**Product**
A table teapot with a silver surface and a hinged lid, in early twentieth-century English taste: low and round, with a dark handle and knob.

**Who needs it and why**
Households and tea rooms that brew loose leaf at the table. They want the look of family silver for daily use.

**Goals and targets**
- Holds at least 0.75 litre.
- Can be filled to within 5 mm of the mouth rim before tea runs from the spout.
- Keeps back leaf pieces of 3 mm and over, without choking the pour.
- Lid stays open by itself on a level table while the pot is filled.
- Lid stays shut, with no finger on it, up to 80 degrees of forward tilt.
- Two fingers fit through the handle, with the thumb on top.

**Limits**
- Lid shut, fits a tray space 260 mm long, 170 mm wide and 135 mm high.
- At most 600 g empty.

**Loads**
- A 40 N lift by the handle, about three times the full pot.
- A 50 N thumb push, backwards, on top of the handle.
- A 20 N push on the open lid, sideways or against its stop.

**Environment and rules**
- Boiling water inside; the grip must stay comfortable to hold.
- Washed by hand; never put on a stove.
- No lead or cadmium in anything that touches tea.

**Volume and cost**
- 1,000 a year.
- Middle-priced: cost matters, but it must feel like proper table silver.

**Maker**
- A hollow-ware workshop.
- It has no strip-rolling mill, and tooling has to pay back at this volume.

The designer's answer:

**What the brief really asks**

A full pot weighs about 14 N, so the 40 N lift is the case for the handle and its joints. The 50 N thumb push bends whatever the thumb rests on. The 20 N push on the open lid has a long lever and a small hinge to work on. Boiling water rules out bare metal in the hand. The two lid targets pull against each other: it must stay open unaided, yet stay shut in a steep pour.

**Silver on the surface only**

Solid silver is out at a middle price. I use nickel silver, hard soldered with a filler free of lead and cadmium, then silver plated about 20 micrometres thick. It spins, presses and solders well, and it is pale where the plate wears.

**A low body that still holds enough**

The body is 147.5 mm across and about 64 mm high, and holds 0.86 litre. Drawn in to 130 mm at the same height it would hold about 0.86 × (130/147.5)² = 0.67 litre, which is too little.

Two half shells joined at the girth would need only plain mandrels. They would also put a 463 mm seam below the tea line, to be made tight and polished out on every pot. One spun shell avoids that. The price is a split mandrel, because the body must come off through a 78 mm neck.

The wall is 0.8 mm. The shell's 459 cm² weighs 459 × 0.08 × 8.7 = 320 g. A 1 mm wall would add about 80 g and take the 530 g pot past 600 g.

A turned foot ring nests round a step in the bottom and holds the body 4 mm off the table. A turned mouth ring gives a 74 mm opening and a true seat for the lid. Round the girth runs an upright belt, 10.5 mm high, for an ornamental band of four reeds. With no strip mill, the reeds are skimmed into plain strip on a plug.

**Straining and pouring**

The strainer is drilled in the body wall behind the spout, so there is no loose part to wash. Its 27 holes of 2.5 mm give 133 mm². The spout's last closed section is about 7.5 by 9 mm inside, under 70 mm² even if counted as a rectangle, so the spout sets the flow. The lowest hole lies just above the root's floor and lets it drain.

The spout is pressed as left and right halves, 0.8 mm thick. A split on the middle plane leaves each half without an undercut. A split along the side ridges would follow a curve in space and be harder to trim and solder. The pouring lip lies about 3 mm below the mouth rim. A 1.5 mm vent in the lid lets air in and blows steam forward, clear of the fingers.

**A lid held only by its weight**

The hinge is on the handle side. The lid with its knob weighs about 60 g, with its centre of mass 39 mm ahead of the pin and 4.2 mm above it, which is atan(4.2/39) = 6 degrees. In a pour, gravity therefore holds it shut until the pot has tilted 90 + 6 = 96 degrees. No catch is needed.

To hold it open I could make the hinge stiff, but a peened pin loses its grip with very little wear. Instead the lid opens to 90 degrees, 6 degrees past its balance point. At 86 degrees it would be only 2 past: ordinary scatter could take nearly half of that, and a pot tilted a few degrees forward would drop its lid. The pin sits low to gain those 6 degrees: the 4 mm knuckle clears the rim by 0.3 mm.

A stop on the hinge itself, 2 mm from the pin, would take 20 × 54/2 = 540 N from a 20 N push at the finial. I let the finial's tip meet a scroll on the handle instead, where the force is only 20 × 54/40 = 27 N.

The hinge must run free after plating. The middle knuckle is 7.8 mm wide in an 8 mm slot, and the 1.9 mm pin runs in a 2 mm hole. The silver leaves 0.12 mm of end play and 0.06 mm on the pin.

**A cool handle that cannot pull out**

A metal handle would need insulating breaks, which means four joints instead of two. Rosewood, lacquered black, needs none. Screws through the body would put holes below the tea, so the handle's tenons sit in two soldered sockets that the body wall closes off.

The joints lie 62 mm apart in height, and 54 and 72 mm behind the pot's centre. A 40 N lift therefore pulls the upper joint forward with 40 × 54/62 to 40 × 72/62, or 35 to 46 N. In a level socket, only cement and pin would resist that. I stand the upper socket upright, so its walls take the pull. The lower one points backwards, and the handle is swung into both at once.

The grain falls 55 degrees toward the pot, so it crosses neither tenon squarely. At the scroll's neck, 5.3 by 16 mm, the thumb push gives 50 × 5.2/(16 × 5.3²/6) = 3.5 MPa, nearly along the grain. Under the open knob the handle is cut back to 7 mm, which leaves the knob just over 1 mm of air. There the push gives 50 × 18/(16 × 7²/6) = 7 MPa and the lift up to 46 × 22/(16 × 7²/6) = 8 MPa. Both run 27 degrees off the grain, so less than 2 MPa acts across it.

**Making the rest, and buying a little**

- The sockets are sawn from one rectangular tube, milled down outside to leave a lip, and hollowed to the body.
- The hinge leaves are milled from bar, and the lid is spun.
- The handle is routed from both sides of a board, which suits its flat sides.
- The rosewood knob and the brass finial are turned.
- The pins are nickel silver wire.
- Only an M3 wave washer and an M3 cap nut are bought. The washer keeps the knob clamped as the wood moves.

**Order of assembly**

1. Solder the foot and mouth rings to the body.
2. In a jig centred on the foot, solder on the band, then the joined spout between its ends.
3. Solder one hinge leaf to the body and the other to the lid.
4. Solder both sockets, held on a steel pattern of the handle.
5. Test for leaks, polish and plate, before any wood goes on.
6. Cement the handle in. Drill each pin hole again through socket and tenon together, then peen the pins.
7. Press the finial into the knob and clamp the knob to the lid. Hang the lid and peen the hinge pin.

**Check against the brief**

- Capacity: met, 0.86 litre against 0.75.
- Fill level: met, about 3 mm below the rim, where 5 is allowed.
- Leaves: met, 2.5 mm holes with about twice the outlet's area.
- Lid open on a level table: met as drawn, by 6 degrees. Ordinary scatter may take about 1 degree, which leaves about 5 for a pot that stands tilted forward. Every pot is tried, because a lid that falls into the kettle's stream can splash boiling water over a hand.
- Lid shut in the pour: met, to 96 degrees against 80, as long as the tea stays below the lid. It does in a slow pour, where its surface, seen against the tilted pot, falls from the lip toward the handle. A full pot tipped faster than the spout drains is still to be tried.
- Finger room: met, at least 25 mm deep over the 40 mm that two fingers take.
- Size: met, 229 × 150 × 117 mm with the lid shut, in a space of 260 × 170 × 135 mm.
- Mass: met by calculation, 530 g before plating. The silver adds about 1,150 cm² × 0.002 cm × 10.5 = 24 g, which makes 554 g against 600.
- 40 N lift: to be tested. I estimate about 2 MPa across the grain, against 4 to 5 MPa for dry rosewood. Only 1.7 mm of wood stands round the lower pin, whose share of the load must be worked out before release.
- 50 N thumb push: to be tested. The neck sees only 3.5 MPa and the wood under the knob 7 MPa, but the push has a 34 mm lever at the upper tenon. Taken there alone, it gives 50 × 34/(13.7 × 7.7²/6) = 12.6 MPa, 35 degrees off the grain, so about 4 MPa across it. That is hardly below the wood's strength: either the lower joint is shown to take enough of the push, or the tenon and its socket must be widened.
- 20 N on the open lid: to be tested. The doubt is the lid's 1 mm brim, which alone carries the hinge leaf. The side push twists it with 20 × 33 = 660 N mm; that stress is still to be calculated, and the brim thickened under the leaf if it would yield.
- Comfortable grip: to be tested with boiling water.
- Hand washing: to be tested. Lacquer and cement must keep water out of the wood.
- Lead and cadmium: met for the filler; the nickel silver must be ordered free of lead too.
- Cost: not costed. The split mandrel and the spout dies are the tooling to price first.

design.py (build123d, millimetres) builds the pieces and their assembly, and ends with product, the parts list, where each made piece names the folder of its shop programs. Its other words: bodies: what moves as one, the first standing still; joins: how the copies of a body hold; joints: a tree, each at 0 in the pose drawn; stops: copies that meet at the end of a range; order: each copy with the way it comes from, and how far; show: about six seconds of the product at work; carries: the load of its use; yearly: how many are made in a year; spec: the ratings, loads, sizes and flows of such a product; turn: leaves its place by turning.

FILE: design.py
"""Silver-plated teapot with a hinged lid and a black wooden handle and knob."""
from functools import cache
from math import copysign, cos, radians, sin

from build123d import *


# A turned or spun outline is a list of steps: a length, or (radius, angle) with left turns positive.
WALL = 0.8  # sheet of body and spout
LID_T = 1  # the brim alone carries the lid on its hinge
SOLDER_GAP, SPOUT_SEAM = 0.05, 0.15  # room for the solder

# Body
BOTTOM_Z = 4
BELT = 10.5  # the upright stretch under the band
REGISTER = [36, (3, 60), (2.5, -47)]  # the bottom and its step, which centres the foot ring
BOWL = [*REGISTER, (80, 19), (19.5, 58)]
SHOULDER = [(22.5, 62), (34, 28)]
NECK_R = 39  # under the mouth ring
STRAINER_D, STRAINER_PITCH = 2.5, 4
STRAINER_ROWS = [1, 2, 3, 4, 3, 4, 3, 4, 3]  # holes in each row, from below
STRAINER_START = 74  # along the wall from the axis

# Band and rings
REEDS, REED_HEIGHT, BAND_BASE = 4, 0.5, 0.6
BAND_GAP = 21.1, 24  # the ends butt on the spout; at the band's lower and upper edge
MOUTH_R, REBATE_R, RIM_R, FLANGE_R = 37, 40.3, 41.8, 42.6
MOUTH_Z, FLANGE, RIM_BEAD = 70, 0.8, 1.2
SEAT_Z = MOUTH_Z - LID_T  # the shut lid's brim is flush with the rim
SPIGOT, SPIGOT_PLAY = WALL, 0.1  # flush with the wall inside; the solder fills its seam
FOOT_BORE_R = 38.7
FOOT_NECK_R, FOOT_STEP_R, FOOT_R = 40.3, 41.5, 42.5
FOOT_BEAD, FOOT_STEP_Z = 1, 3.8

# Spout: at each station x and z of its back, x and z of its belly, the ridge's distance from the back
# and half its width
SPOUT = [(59, 54, 63, 18, 8.5, 13.5), (65, 57, 75, 20, 10.5, 13.5), (71, 60, 85, 27, 11.5, 13.2), (77, 63.5, 90.5, 37.5, 11.2, 12.2),
         (83, 67, 94, 49.5, 8.3, 10.2), (89, 70.5, 98, 58, 6, 8.2), (95, 73, 102.5, 62.5, 4.8, 6.7), (101, 74.3, 107, 65, 4, 5.6),
         (107.5, 73, 111.5, 66.3, 2.4, 4.8), (114, 71.5, 116, 66.8, 2, 4.2)]
RIDGE_R, RIDGE_BELOW, RIDGE_ABOVE = 1.6, 32, 32  # the flanks fall away at these angles
MOUTH_CUT = [(103.5, 76), (107, 70.8), (116, 65.6)]  # side view: down the hood, then along the pouring lip

# Handle and its sockets
HANDLE_T, HANDLE_EDGE = 16, 1
GRAIN = 55  # falls toward the pot, along scroll and lower sweep, and crosses neither tenon squarely
SOCKET_W, SOCKET_CORNER = 10, 0.6
SOCKET_WALL, LEAD_IN = 1, 0.6  # the mouth's chamfer clears the tenon's round roots
SOCKET_LIP = [(0.4, 0, 2.6), (0.9, 0.7, 1.9)]  # how far each step stands out; where it starts and ends
BOND = 0.15  # the cement round a tenon, which also fills the rest of its socket
TENON = SOCKET_W / 2 - SOCKET_WALL - BOND  # half its width
SWING_AT = (-38, 0, 73.5)  # the handle swings into both sockets about this point
# place of the mouth; length; the tenon's corners (across, depth) and the hollow of its last side, for the swing; the pin
UPPER = dict(at=Pos(-54.4, 0, 79), length=18, tenon=[(-TENON, 5.5), (-2.6, 12.5), (TENON, 10.8)], hollow=1.1, pin=(-0.5, 6))
LOWER = dict(at=Pos(-71.6, 0, 16.7) * Rot(0, -87, 0), length=20, tenon=[(-TENON, 9), (-1.5, 9)], hollow=0.05, pin=(-1.3, 3.9))
# the loop's edges: the heading at the start, and the points that tangent arcs run through
LOOP_FRONT = 96, [(-60.6, 95), (-68.2, 99.1)]  # cut back under the open knob
LOOP_BACK = 181, [(-100.3, 100.5), (-114.8, 69), (-102, 36.5)]
LOOP_INSIDE = 106, [(-79.5, 94.5), (-103.2, 69), (-91, 38.5)]
NOTCH, SCROLL_R, SCROLL_FROM, SCROLL_TO = (-82.9, 106), 4.2, -65, 165  # the roll's arc begins and ends at these angles
NOTCH_R = 0.8  # left by the cutter
HANDLE_PIN_D, PIN_SINK = 1.5, 0.4

# Lid and hinge
LID_R = 39.6
LID_OPEN = 90  # 6 degrees past balance; the scroll's place follows from it
DOME = [9.3, (50, -10), (10, -59), (8, 69)]
VENT_D, VENT_AT = 1.5, 23  # along the dome toward the spout: it blows forward, clear of the fingers
HINGE = Vector(-40.3, 0, 72.3)
HINGE_W, KNUCKLE_R = 16, 2
HINGE_HOLE, HINGE_PIN_D, MIDDLE_W = 2, 1.9, 8
HINGE_PLAY = 0.1  # each side of the middle knuckle, before plating
LEAF_HEEL, LEAF_TOE, HEEL_H, LEAF_SLOPE = -48.8, -44.5, 2, 30
SLOT_TILT, SLOT_DEPTH = 30, 2.6
TAB_FROM, TAB_TO, TAB_T = -38.6, -33.5, 2.8
TAB_BACK, TAB_BELLY = 65, 255  # where the tab leaves its knuckle
TAB_CLEAR = KNUCKLE_R + 0.3

# Knob and finial
STUD_D, STUD_PITCH, STUD_HOLE = 3, 0.5, 3.2  # M3
STUD_L, THREAD_L, STUD_CHAMFER = 25, 6.5, 0.4
KNURL_D, KNURL_L = 3.3, 6  # pressed into the knob, by which the stud is held while its nut is tightened
KNOB_FOOT_R, KNOB_FOOT_H = 9.3, 3.7
COVE_HEADING, COVE = 165, [(3.8, -153), 4.6]
CAP = [1.2, (4.6, 72), (32, 13)]
BOSS_R, BOSS_H, BOSS_CURVE = 2.6, 1.5, 2.2
FINIAL_H, TIP_R = 5.2, 1
SKIRT, SKIRT_CURVE = (2.4, 0.4), 1.8  # radius and height, here and below
FINIAL_NECK, FINIAL_BEAD, FINIAL_COLLAR = (1.3, 1.9), (1.6, 2.9), (TIP_R, 4)
WASHER_D, WASHER_T = 7, 0.5  # DIN 137 wave washer, M3, pressed flat: it keeps the clamp as the wood moves
NUT_AF, CAP_NUT_D, CAP_NUT_H, CAP_NUT_HEX, CAP_NUT_THREAD = 5.5, 5.2, 6, 2.4, 3.6  # DIN 1587, M3


def way(angle):
    return Vector(cos(radians(angle)), sin(radians(angle)))


def curve(start, heading, steps, inset=0):
    """Tangent lines and arcs from start, moved to the left by inset."""
    at, along = Vector(start) + way(heading + 90) * inset, way(heading)
    with BuildLine() as line:
        for step in steps:
            if isinstance(step, tuple):
                edge = JernArc(at, along, step[0] - inset * copysign(1, step[1]), step[1])
            else:
                edge = Line(at, at + along * step)
            at, along = edge @ 1, edge % 1
    return line.wire()


def arcs(start, heading, points):
    """Tangent arcs from start through the points."""
    at, along = start, way(heading)
    with BuildLine() as line:
        for point in points:
            edge = TangentArc(at, point, tangent=along)
            at, along = edge @ 1, edge % 1
    return line.wire()


BELT_FOOT = curve((0, BOTTOM_Z), 0, BOWL) @ 1
BODY_TOP = curve(BELT_FOOT, 90, [BELT, *SHOULDER]) @ 1
DOME_FOOT = curve((0, 0), 0, DOME) @ 1
DOME_H = LID_T - DOME_FOOT.Y
KNOB_RIM = curve((KNOB_FOOT_R, KNOB_FOOT_H), COVE_HEADING, COVE) @ 1
KNOB_H = (curve(KNOB_RIM, 90, CAP) @ 1).Y + BOSS_H

OPEN = Pos(HINGE) * Rot(0, -LID_OPEN, 0)
LID_AT = OPEN * Pos(-HINGE) * Pos(0, 0, SEAT_Z)
KNOB_AT = LID_AT * Pos(0, 0, DOME_H)
FINIAL_AT = KNOB_AT * Pos(0, 0, KNOB_H)
SCROLL_AT = (FINIAL_AT * Pos(0, 0, FINIAL_H + SCROLL_R)).position
BOARD = Rot(0, GRAIN, 0)  # the handle's own x runs along the grain


def body_line(inset=0):
    return curve((0, BOTTOM_Z), 0, [*BOWL, BELT, *SHOULDER, BODY_TOP.X - NECK_R], inset)


def lid_line(inset=0):
    return curve((0, DOME_H), 0, [*DOME, LID_R - DOME_FOOT.X], -inset)


def body_z(r, upper):
    """The height of the body's outside at radius r, on the shoulder or under the bowl."""
    heights = [v.Y for v in body_line().intersect(Edge.make_line((r, 0), (r, MOUTH_Z))).vertices()]
    return max(heights) if upper else min(heights)


def spun(outside, inside):
    with BuildPart() as shell:
        with BuildSketch(Plane.XZ):
            with BuildLine():
                add([outside, inside])
                Line(outside @ 0, inside @ 0)
                Line(outside @ 1, inside @ 1)
            make_face()
        revolve(axis=Axis.Z)
    return shell.part


@cache
def pot():
    """The body as a solid: what the fittings are hollowed to."""
    with BuildPart() as solid:
        with BuildSketch(Plane.XZ):
            with BuildLine():
                add(body_line())
                Polyline((NECK_R, BODY_TOP.Y), (0, BODY_TOP.Y), (0, BOTTOM_Z))
            make_face()
        revolve(axis=Axis.Z)
    return solid.part.rotate(Axis.Z, 90)


def strainer():
    """A plane on the outside of the wall at each strainer hole."""
    line, planes = body_line(), []
    for row, count in enumerate(STRAINER_ROWS):
        share = (STRAINER_START + row * STRAINER_PITCH * sin(radians(60))) / line.length
        at, along = line @ share, line % share
        for k in range(count):
            turn = (k - (count - 1) / 2) * STRAINER_PITCH / (at.X * radians(1))
            planes.append(Plane(Vector(at.X, 0, at.Y).rotate(Axis.Z, turn), z_dir=Vector(along.Y, 0, -along.X).rotate(Axis.Z, turn)))
    return planes


def make_body():
    with BuildPart() as body:
        add(spun(body_line(), body_line(WALL)), rotation=(0, 0, 90))
        with Locations(*strainer()):
            Cylinder(STRAINER_D / 2, 4 * WALL, mode=Mode.SUBTRACT)
    return body.part


def belt_point(along, proud):
    return BELT_FOOT + Vector(SOLDER_GAP + proud, along)


def reed_line():
    pitch = BELT / REEDS
    with BuildLine() as line:
        for k in range(REEDS):
            ThreePointArc(belt_point(k * pitch, BAND_BASE), belt_point((k + 0.5) * pitch, BAND_BASE + REED_HEIGHT), belt_point((k + 1) * pitch, BAND_BASE))
    return line.wire()


def make_band():
    reeds = reed_line()
    gap = [(width / 2, (reeds @ end).Y) for end, width in enumerate(BAND_GAP)]
    with BuildPart() as band:
        with BuildSketch(Plane.XZ):
            with BuildLine():
                add(reeds)
                Polyline(reeds @ 1, belt_point(BELT, 0), belt_point(0, 0), reeds @ 0)
            make_face()
        revolve(axis=Axis.Z)
        with BuildSketch(Plane.YZ):
            Polygon(*gap, *((-y, z) for y, z in gap[::-1]), align=None)
        extrude(amount=2 * BELT_FOOT.X, mode=Mode.SUBTRACT)
    return band.part


def rim_line():
    """The mouth ring's outside, from the rebate down to the body."""
    step_z, bead = BODY_TOP.Y + FLANGE, RIM_BEAD
    with BuildLine() as line:
        Line((REBATE_R, MOUTH_Z), (RIM_R - bead, MOUTH_Z))
        RadiusArc((RIM_R - bead, MOUTH_Z), (RIM_R, MOUTH_Z - bead), bead)
        Polyline((RIM_R, MOUTH_Z - bead), (RIM_R, step_z), (FLANGE_R - FLANGE / 2, step_z))
        RadiusArc((FLANGE_R - FLANGE / 2, step_z), (FLANGE_R, step_z - FLANGE / 2), FLANGE / 2)
        Line((FLANGE_R, step_z - FLANGE / 2), (FLANGE_R, BODY_TOP.Y))
    return line.wire()


def make_mouth_ring():
    spigot_r, foot = NECK_R - SPIGOT_PLAY, BODY_TOP.Y - SPIGOT
    with BuildPart() as ring:
        with BuildSketch(Plane.XZ):
            with BuildLine():
                add(rim_line())
                Polyline((FLANGE_R, BODY_TOP.Y), (spigot_r, BODY_TOP.Y), (spigot_r, foot), (MOUTH_R, foot),
                         (MOUTH_R, SEAT_Z), (REBATE_R, SEAT_Z), (REBATE_R, MOUTH_Z))
            make_face()
        revolve(axis=Axis.Z)
    return ring.part


def foot_line():
    """The foot ring's outside, from the body down to the table."""
    b = FOOT_BEAD
    with BuildLine() as line:
        Polyline((FOOT_NECK_R, body_z(FOOT_NECK_R, False)), (FOOT_NECK_R, FOOT_STEP_Z), (FOOT_STEP_R - b, FOOT_STEP_Z))
        RadiusArc((FOOT_STEP_R - b, FOOT_STEP_Z), (FOOT_STEP_R, FOOT_STEP_Z - b), b)
        Line((FOOT_STEP_R, FOOT_STEP_Z - b), (FOOT_STEP_R, 2 * b))
        RadiusArc((FOOT_STEP_R, 2 * b), (FOOT_R, b), b)
        Line((FOOT_R, b), (FOOT_R, 0))
    return line.wire()


def seat_line():
    """The foot ring's top, which nests round the step in the body's bottom."""
    with BuildLine() as line:
        ThreePointArc(*((r, body_z(r, False)) for r in (FOOT_NECK_R, (FOOT_NECK_R + FOOT_BORE_R) / 2, FOOT_BORE_R)))
    return line.wire()


def make_foot_ring():
    outside, seat = foot_line(), seat_line()
    with BuildPart() as ring:
        with BuildSketch(Plane.XZ):
            with BuildLine():
                add([outside, seat])
                Polyline(outside @ 1, (FOOT_BORE_R, 0), seat @ 1)
            make_face()
        revolve(axis=Axis.Z)
    return ring.part


@cache
def stations():
    """The spout's stations, with one more on a smooth curve between each two."""
    beyond = lambda a, b, c: [3 * p - 3 * q + r for p, q, r in zip(a, b, c)]
    rows, out = [beyond(*SPOUT[:3]), *SPOUT, beyond(*SPOUT[:-4:-1])], [SPOUT[0]]
    for four in zip(rows, rows[1:], rows[2:], rows[3:]):
        out += [[(9 * (b + c) - a - d) / 16 for a, b, c, d in zip(*four)], four[2]]
    return [(Vector(*row[:2]), Vector(*row[2:4]), *row[4:]) for row in out]


def spout_section(k, inset):
    """Half the spout's outline at station k, from the belly over the ridge to the back, and the plane it lies in."""
    rows = stations()
    back, belly, drop, half = rows[k]
    across, before, after = back - belly, rows[max(k - 1, 0)], rows[min(k + 1, len(rows) - 1)]
    up = across.normalized()
    top, low = (inset / abs(up.cross((after[i] - before[i]).normalized()).Z) for i in (0, 1))
    high, ridge, r = across.length - top, Vector(across.length - drop, half - RIDGE_R), RIDGE_R - inset
    a, b = ridge + way(90 + RIDGE_BELOW) * r, ridge + way(90 - RIDGE_ABOVE) * r
    with BuildLine() as line:
        Bezier((low, 0), (low, a.Y * (0.55 + half / 30)), a - way(RIDGE_BELOW) * (a.X - low) * 0.3, a)
        ThreePointArc(a, ridge + way(90) * r, b)
        Bezier(b, b + way(-RIDGE_ABOVE) * (high - b.X) * 0.6, (high, b.Y * 0.4), (high, 0))
    return line.wire(), Plane((belly.X, SPOUT_SEAM / 2, belly.Y), x_dir=(up.X, 0, up.Y), z_dir=(-up.Y, 0, up.X))


@cache
def make_spout_left():
    walls = []
    for k in range(len(stations())):
        (outside, plane), (inside, _) = spout_section(k, 0), spout_section(k, WALL)
        with BuildSketch(plane) as wall:
            with BuildLine():
                add([outside, inside])
                Line(outside @ 0, inside @ 0)
                Line(outside @ 1, inside @ 1)
            make_face()
        walls.append(wall.sketch)
    with BuildPart() as half:
        loft(walls)
        add(pot(), mode=Mode.SUBTRACT)
        with BuildSketch(Plane.XZ):
            Polygon(*MOUTH_CUT, (120, MOUTH_CUT[0][1]), align=None)
        extrude(amount=10, both=True, mode=Mode.SUBTRACT)
    return half.part


def make_spout_right():
    with BuildPart() as half:
        add(make_spout_left())
        mirror(about=Plane.XZ, mode=Mode.REPLACE)
    return half.part


def pin_place(socket):
    return Pos(socket["pin"][0], 0, -socket["pin"][1]) * Rot(90, 0, 0)


def pin_hole(d, length):
    """A hole along z that is countersunk at both ends; also the shape of the pin that is peened into it."""
    r, end = d / 2, length / 2
    with BuildPart() as hole:
        with BuildSketch(Plane.XZ):
            Polygon((0, -end), (r + PIN_SINK, -end), (r, PIN_SINK - end), (r, end - PIN_SINK), (r + PIN_SINK, end), (0, end), align=None)
        revolve(axis=Axis.Z)
    return hole.part


def socket(sizes):
    length = sizes["length"]
    with BuildPart() as sleeve:
        for proud, start, end in [(0, 0, length), *SOCKET_LIP]:
            with BuildSketch(Plane.XY.offset(-start)):
                RectangleRounded(SOCKET_W + 2 * proud, HANDLE_T + 2 * proud, SOCKET_CORNER + proud)
            extrude(amount=start - end)
        with BuildSketch():
            Rectangle(SOCKET_W - 2 * SOCKET_WALL, HANDLE_T - 2 * SOCKET_WALL)
        extrude(amount=-length, mode=Mode.SUBTRACT)
        chamfer(sleeve.faces().sort_by(Axis.Z)[-1].inner_wires()[0].edges(), LEAD_IN)
        add(sizes["at"].inverse() * pot(), mode=Mode.SUBTRACT)
        add(pin_place(sizes) * pin_hole(HANDLE_PIN_D, HANDLE_T), mode=Mode.SUBTRACT)
    return sleeve.part


def make_upper_socket():
    return socket(UPPER)


def make_lower_socket():
    return socket(LOWER)


def on_socket(sizes, x, depth):
    """A point of the handle's side view, given across a socket and down into it."""
    at = (sizes["at"] * Pos(x, 0, -depth)).position
    return Vector(at.X, at.Z)


def tenon_points(sizes):
    """Shoulder, root, the tenon's corners, root, shoulder."""
    return [on_socket(sizes, *p) for p in [(-SOCKET_W / 2, 0), (-TENON, 0), *sizes["tenon"], (TENON + BOND, 0), (SOCKET_W / 2, 0)]]


def tenon_face(sizes):
    """A tenon's side view, with its shoulders and a stub that reaches into the loop."""
    points = tenon_points(sizes)
    with BuildSketch() as tenon:
        with BuildLine():
            Polyline(*points[-2:], on_socket(sizes, 0, -2), *points[:-2])
            SagittaArc(points[-3], points[-2], sizes["hollow"])
        make_face()
        for root in (points[1], points[-2]):
            fillet(tenon.vertices().sort_by_distance(root)[0], NOTCH_R)
    return tenon.face()


def loop_face(corner_r=NOTCH_R):
    """The handle's side view between the shoulders."""
    upper, lower, eye = tenon_points(UPPER), tenon_points(LOWER), Vector(SCROLL_AT.X, SCROLL_AT.Z)
    throat = eye + way(SCROLL_FROM) * SCROLL_R
    with BuildSketch() as loop:
        with BuildLine():
            add(arcs(upper[-1], LOOP_FRONT[0], [*LOOP_FRONT[1], throat]))
            add(arcs(throat, SCROLL_FROM + 90, [eye + way(SCROLL_TO) * SCROLL_R, NOTCH]))
            add(arcs(NOTCH, LOOP_BACK[0], [*LOOP_BACK[1], lower[0]]))
            add(arcs(upper[0], LOOP_INSIDE[0], [*LOOP_INSIDE[1], lower[-1]]))
            Line(lower[0], lower[-1])
            Line(upper[0], upper[-1])
        make_face()
        for corner in (throat, NOTCH):
            fillet(loop.vertices().sort_by_distance(corner)[0], corner_r)
    return loop.face()


def make_handle():
    loop, tenons, side = loop_face(), [tenon_face(UPPER), tenon_face(LOWER)], Plane.XZ.rotated((0, -GRAIN, 0))
    with BuildPart() as handle:
        with BuildSketch(side):
            add(loop)
        extrude(amount=HANDLE_T / 2, both=True)
        fillet(handle.faces().filter_by(Plane.XZ).edges().filter_by(GeomType.CIRCLE), HANDLE_EDGE)
        with BuildSketch(side):
            add(tenons)
        extrude(amount=HANDLE_T / 2 - SOCKET_WALL - BOND, both=True)
        with BuildSketch(side):
            with Locations(*(on_socket(s, *s["pin"]) for s in (UPPER, LOWER))):
                Circle(HANDLE_PIN_D / 2)
        extrude(amount=HANDLE_T, both=True, mode=Mode.SUBTRACT)
    return handle.part


def make_handle_pin():
    return pin_hole(HANDLE_PIN_D, HANDLE_T)


def make_hinge_pin():
    return pin_hole(HINGE_PIN_D, HINGE_W)


def vent():
    """A plane on the outside of the dome at the vent."""
    line = lid_line()
    at, along = line @ (VENT_AT / line.length), line % (VENT_AT / line.length)
    return Plane((at.X, 0, at.Y), z_dir=(-along.Y, 0, along.X))


def make_lid():
    with BuildPart() as lid:
        add(spun(lid_line(), lid_line(LID_T)), rotation=(0, 0, 90))
        with BuildSketch():
            Circle(STUD_HOLE / 2)
        extrude(amount=DOME_H, mode=Mode.SUBTRACT)
        with Locations(vent()):
            Cylinder(VENT_D / 2, 4 * LID_T, mode=Mode.SUBTRACT)
    return lid.part


def body_leaf_face():
    """The body leaf's side view, about the pin."""
    heel, toe = (Vector(x - HINGE.X, body_z(-x, True) + SOLDER_GAP - HINGE.Z) for x in (LEAF_HEEL, LEAF_TOE))
    with BuildSketch() as leaf:
        with BuildLine():
            Polyline(heel + (0, HEEL_H), heel, toe)
            TangentArc((0, -KNUCKLE_R), toe, tangent=(-1, 0))  # clears the mouth ring
            ThreePointArc((0, -KNUCKLE_R), (KNUCKLE_R, 0), way(90 + LEAF_SLOPE) * KNUCKLE_R)
            Line(way(90 + LEAF_SLOPE) * KNUCKLE_R, heel + (0, HEEL_H))
        make_face()
    return leaf.face()


def make_body_leaf():
    side = body_leaf_face()
    with BuildPart() as leaf:
        with BuildSketch(Plane.XZ):
            add(side)
        extrude(amount=HINGE_W / 2, both=True)
        with Locations(Rot(0, SLOT_TILT, 0) * Pos(0, 0, -SLOT_DEPTH)):
            Box(20, MIDDLE_W, 10, align=(Align.CENTER, Align.CENTER, Align.MIN), mode=Mode.SUBTRACT)
        add(pin_hole(HINGE_HOLE, HINGE_W), rotation=(90, 0, 0), mode=Mode.SUBTRACT)
    return leaf.part


def lid_leaf_face():
    """The lid leaf's side view, about the pin, with the lid shut."""
    start, end = (Vector(x - HINGE.X, MOUTH_Z - HINGE.Z) for x in (TAB_FROM, TAB_TO))
    with BuildSketch() as leaf:
        with BuildLine():
            Polyline(way(TAB_BELLY) * KNUCKLE_R, start, end, end + (0, TAB_T / 2))
            nose = JernArc(end + (0, TAB_T / 2), (0, 1), TAB_T / 2, 60)
            Line(nose @ 1, way(TAB_BACK) * KNUCKLE_R)
            ThreePointArc(way(TAB_BACK) * KNUCKLE_R, (-KNUCKLE_R, 0), way(TAB_BELLY) * KNUCKLE_R)
        make_face()
    return leaf.face()


def make_lid_leaf():
    outline = lid_leaf_face()
    with BuildPart() as leaf:
        with BuildSketch(Plane.XZ):
            add(outline)
        extrude(amount=HINGE_W / 2, both=True)
        with Locations(*((TAB_CLEAR, side * (MIDDLE_W / 2 - HINGE_PLAY + HINGE_W / 2), 0) for side in (-1, 1))):
            Box(10, HINGE_W, 10, align=(Align.MAX, Align.CENTER, Align.CENTER), mode=Mode.SUBTRACT)
        Cylinder(HINGE_HOLE / 2, HINGE_W, rotation=(90, 0, 0), mode=Mode.SUBTRACT)
    return leaf.part


def knob_line():
    """The knob's outside, from the lid up to the finial."""
    cap = curve(KNOB_RIM, 90, CAP)
    with BuildLine() as line:
        Line((KNOB_FOOT_R, 0), (KNOB_FOOT_R, KNOB_FOOT_H))
        add([curve((KNOB_FOOT_R, KNOB_FOOT_H), COVE_HEADING, COVE), cap])
        RadiusArc(cap @ 1, (BOSS_R, KNOB_H), -BOSS_CURVE)
    return line.wire()

def make_knob():
    outside = knob_line()
    with BuildPart() as knob:
        with BuildSketch(Plane.XZ):
            with BuildLine():
                add(outside)
                Polyline(outside @ 1, (STUD_HOLE / 2, KNOB_H), (STUD_HOLE / 2, 0), outside @ 0)
            make_face()
        revolve(axis=Axis.Z)
    return knob.part

def finial_line():
    """The finial's head: a skirt, a neck, a bead and a round tip."""
    with BuildLine() as line:
        Line((SKIRT[0], 0), SKIRT)
        RadiusArc(SKIRT, FINIAL_NECK, SKIRT_CURVE)
        ThreePointArc(FINIAL_NECK, FINIAL_BEAD, FINIAL_COLLAR)
        Line(FINIAL_COLLAR, (TIP_R, FINIAL_H - TIP_R))
        RadiusArc((TIP_R, FINIAL_H - TIP_R), (0, FINIAL_H), -TIP_R)
    return line.wire()


def make_finial():
    r = STUD_D / 2
    with BuildPart() as finial:
        with BuildSketch(Plane.XZ):
            with BuildLine():
                add(finial_line())
                Polyline((0, FINIAL_H), (0, -STUD_L), (r - STUD_CHAMFER, -STUD_L), (r, STUD_CHAMFER - STUD_L),
                         (r, -KNURL_L - STUD_CHAMFER), (KNURL_D / 2, -KNURL_L), (KNURL_D / 2, 0), (SKIRT[0], 0))
            make_face()
        revolve(axis=Axis.Z)
    return finial.part


def make_washer():
    with BuildPart() as washer:
        with BuildSketch():
            Circle(WASHER_D / 2)
            Circle(STUD_HOLE / 2, mode=Mode.SUBTRACT)
        extrude(amount=WASHER_T)
    return washer.part


def make_cap_nut():
    with BuildPart() as nut:
        with BuildSketch():
            RegularPolygon(NUT_AF / 2, 6, major_radius=False)
        extrude(amount=CAP_NUT_HEX)
        with BuildSketch(Plane.XZ) as dome:
            Rectangle(CAP_NUT_D / 2, CAP_NUT_H, align=Align.MIN)
            fillet(dome.vertices().sort_by_distance((0, 0))[-1], CAP_NUT_D / 2 - 0.2)
        revolve(axis=Axis.Z)
        with BuildSketch():
            Circle(STUD_D / 2)
        extrude(amount=CAP_NUT_THREAD, mode=Mode.SUBTRACT)
    return nut.part


if __name__ == "__main__":
    handle_pin = make_handle_pin()
    assembly = Compound(children=[
        Location() * make_body(),  # Body-1
        Location() * make_band(),  # Band-1
        Location() * make_mouth_ring(),  # Mouth ring-1
        Location() * make_foot_ring(),  # Foot ring-1
        Location() * make_spout_left(),  # Spout left-1
        Location() * make_spout_right(),  # Spout right-1
        UPPER["at"] * make_upper_socket(),  # Upper socket-1
        LOWER["at"] * make_lower_socket(),  # Lower socket-1
        BOARD * make_handle(),  # Handle-1
        *[s["at"] * pin_place(s) * handle_pin for s in (UPPER, LOWER)],  # Handle pin
        Pos(HINGE) * make_body_leaf(),  # Body leaf-1
        Pos(HINGE) * Rot(90, 0, 0) * make_hinge_pin(),  # Hinge pin-1
        OPEN * make_lid_leaf(),  # Lid leaf-1
        LID_AT * make_lid(),  # Lid-1
        KNOB_AT * make_knob(),  # Knob-1
        FINIAL_AT * make_finial(),  # Finial-1
        KNOB_AT * Pos(0, 0, -LID_T - WASHER_T) * make_washer(),  # Washer-1
        KNOB_AT * Pos(0, 0, -LID_T - WASHER_T) * Rot(180, 0, 0) * make_cap_nut(),  # Cap nut-1
    ])

FITTINGS = ["Band", "Mouth ring", "Foot ring", "Spout left", "Spout right", "Upper socket", "Lower socket", "Body leaf"]
LID_UP = Vector(-sin(radians(LID_OPEN)), 0, cos(radians(LID_OPEN)))


def made(names, material, finish, **more):
    return {name: {"folder": name.lower().replace(" ", "_"), "material": material, "finish": finish, **more} for name in names}


product = {
    "name": "Silver-plated teapot",
    "yearly": 1000,
    "pieces": {
        **made(["Body", *FITTINGS, "Lid", "Lid leaf"], "nickel silver", "silver"),
        **made(["Handle", "Knob"], "rosewood", "#241d1a paint"),  # ebonised with a black lacquer
        **made(["Handle pin", "Hinge pin"], "nickel silver", "nickel silver", set=True),
        **made(["Finial"], "brass C260", "brass"),
        "Washer": {"bought": "DIN137 M3", "material": "stainless spring steel 301", "finish": "stainless steel"},
        "Cap nut": {"bought": "DIN1587 M3", "material": "stainless steel 304", "finish": "stainless steel"},
    },
    "bodies": {"pot": ["Body-1"], "lid": ["Lid-1", "Lid leaf-1", "Knob-1", "Finial-1", "Washer-1", "Cap nut-1"]},
    "joins": [
        # hard soldered by torch, with a silver filler free of lead and cadmium
        *[[f"{name}-1", "Body-1", "solder"] for name in FITTINGS],
        ["Spout left-1", "Spout right-1", "solder"],
        *[["Band-1", f"Spout {side}-1", "solder"] for side in ("left", "right")],
        ["Lid leaf-1", "Lid-1", "solder"],
        # the tenons are bedded in handle cement, a filled epoxy for 120 C, which fills and seals the sockets to their mouths
        *[["Handle-1", f"{name} socket-1", "glue"] for name in ("Upper", "Lower")],
        ["Finial-1", "Knob-1", "press"],
        # peened flush at both ends
        ["Handle pin-1", "Upper socket-1", "stake"],
        ["Handle pin-2", "Lower socket-1", "stake"],
        ["Hinge pin-1", "Body leaf-1", "stake"],
    ],
    # the middle knuckle runs free: the lid's weight keeps it shut on its seat, or open past centre on the scroll
    "joints": [{"name": "lid", "type": "hinge", "on": "pot", "moves": "lid", "at": HINGE, "axis": [0, 1, 0], "range": [0, LID_OPEN]}],
    "stops": [{"joint": "lid", "at": 0, "between": ["Finial-1", "Handle-1"]},
              {"joint": "lid", "at": LID_OPEN, "between": ["Lid-1", "Mouth ring-1"]}],
    "order": [
        {"put": ["Body-1"]},
        {"put": ["Foot ring-1"], "from": [0, 0, -1], "travel": 15},
        {"put": ["Mouth ring-1"], "from": [0, 0, 1], "travel": 15},
        # from here the pot stands in a soldering jig, centred by its foot and lined up on its strainer; posts carry the band
        {"put": ["Band-1"], "from": [0, 0, -1], "travel": 50},
        {"group": "spout", "steps": [{"put": ["Spout left-1"]}, {"put": ["Spout right-1"], "from": [0, -1, 0], "travel": 20}]},
        {"put": ["@spout"], "from": [1, 0, 0], "travel": 30},  # between the band's ends, which are filed to it
        # each leaf is held on a pin of a gauge: one sits in the lid's rebate, the other round the lid's brim
        {"put": ["Body leaf-1"], "from": [-1, 0, 1], "travel": 20},
        {"group": "dome", "steps": [{"put": ["Lid-1"]}, {"put": ["Lid leaf-1"], "from": LID_UP, "travel": 20}]},
        # both sockets are pinned on the jig's steel pattern of the handle, so that every handle meets their mouths and pin holes
        {"put": ["Upper socket-1"], "from": [0, 0, 1], "travel": 25},
        {"put": ["Lower socket-1"], "from": [-1, 0, 0], "travel": 30},
        # the pot is tested for leaks, and pot and dome are polished and plated, before any wood goes on
        {"put": ["Handle-1"], "turn": {"at": SWING_AT, "axis": [0, 1, 0], "angle": 50}, "from": [0, 0, 1], "travel": 60},
        # once the cement has set, each pin hole is drilled again through socket and tenon together, which clears silver and cement
        {"put": ["Handle pin-1", "Handle pin-2"], "from": [0, -1, 0], "travel": 90},
        {"group": "knob", "steps": [{"put": ["Knob-1"]}, {"put": ["Finial-1"], "from": LID_UP, "travel": 35}]},
        {"group": "lid", "steps": [
            {"put": ["@dome"]},
            {"put": ["@knob"], "from": LID_UP, "travel": 20},
            {"put": ["Washer-1"], "from": -LID_UP, "travel": 20},
            {"put": ["Cap nut-1"], "from": -LID_UP, "travel": 20}]},
        {"put": ["@lid"], "from": [1, 0, 1], "travel": 40},
        {"put": ["Hinge pin-1"], "from": [0, -1, 0], "travel": 60},
    ],
    "carries": [{"on": ["Body-1"], "newtons": 8.5}],  # the tea, brimful
    "spec": {"size": [230, 150, 153], "grams": 530,
             "loads": [{"on": "Handle-1", "newtons": 40, "way": [0, 0, 1], "at": [-108, 0, 70]},  # the hand lifts three times the full pot
                       {"on": "Handle-1", "newtons": 50, "way": [-1, 0, 0], "at": SCROLL_AT},  # a thumb on the scroll
                       {"on": "Knob-1", "newtons": 20, "way": [0, 1, 0], "at": FINIAL_AT.position},  # a side push on the open lid
                       {"joint": "lid", "newtons": 20}],  # a finger pushes the lid against its stops
             "flows": [{"of": "water", "bar": 0, "in": [0, 0, SEAT_Z], "out": [104, 0, 68.5], "bore": 5}]},
    "show": [{"move": {"lid": LID_OPEN}, "seconds": 2}, {"move": {"lid": LID_OPEN}, "seconds": 1.5}, {"move": {"lid": 0}, "seconds": 2.5}],
}
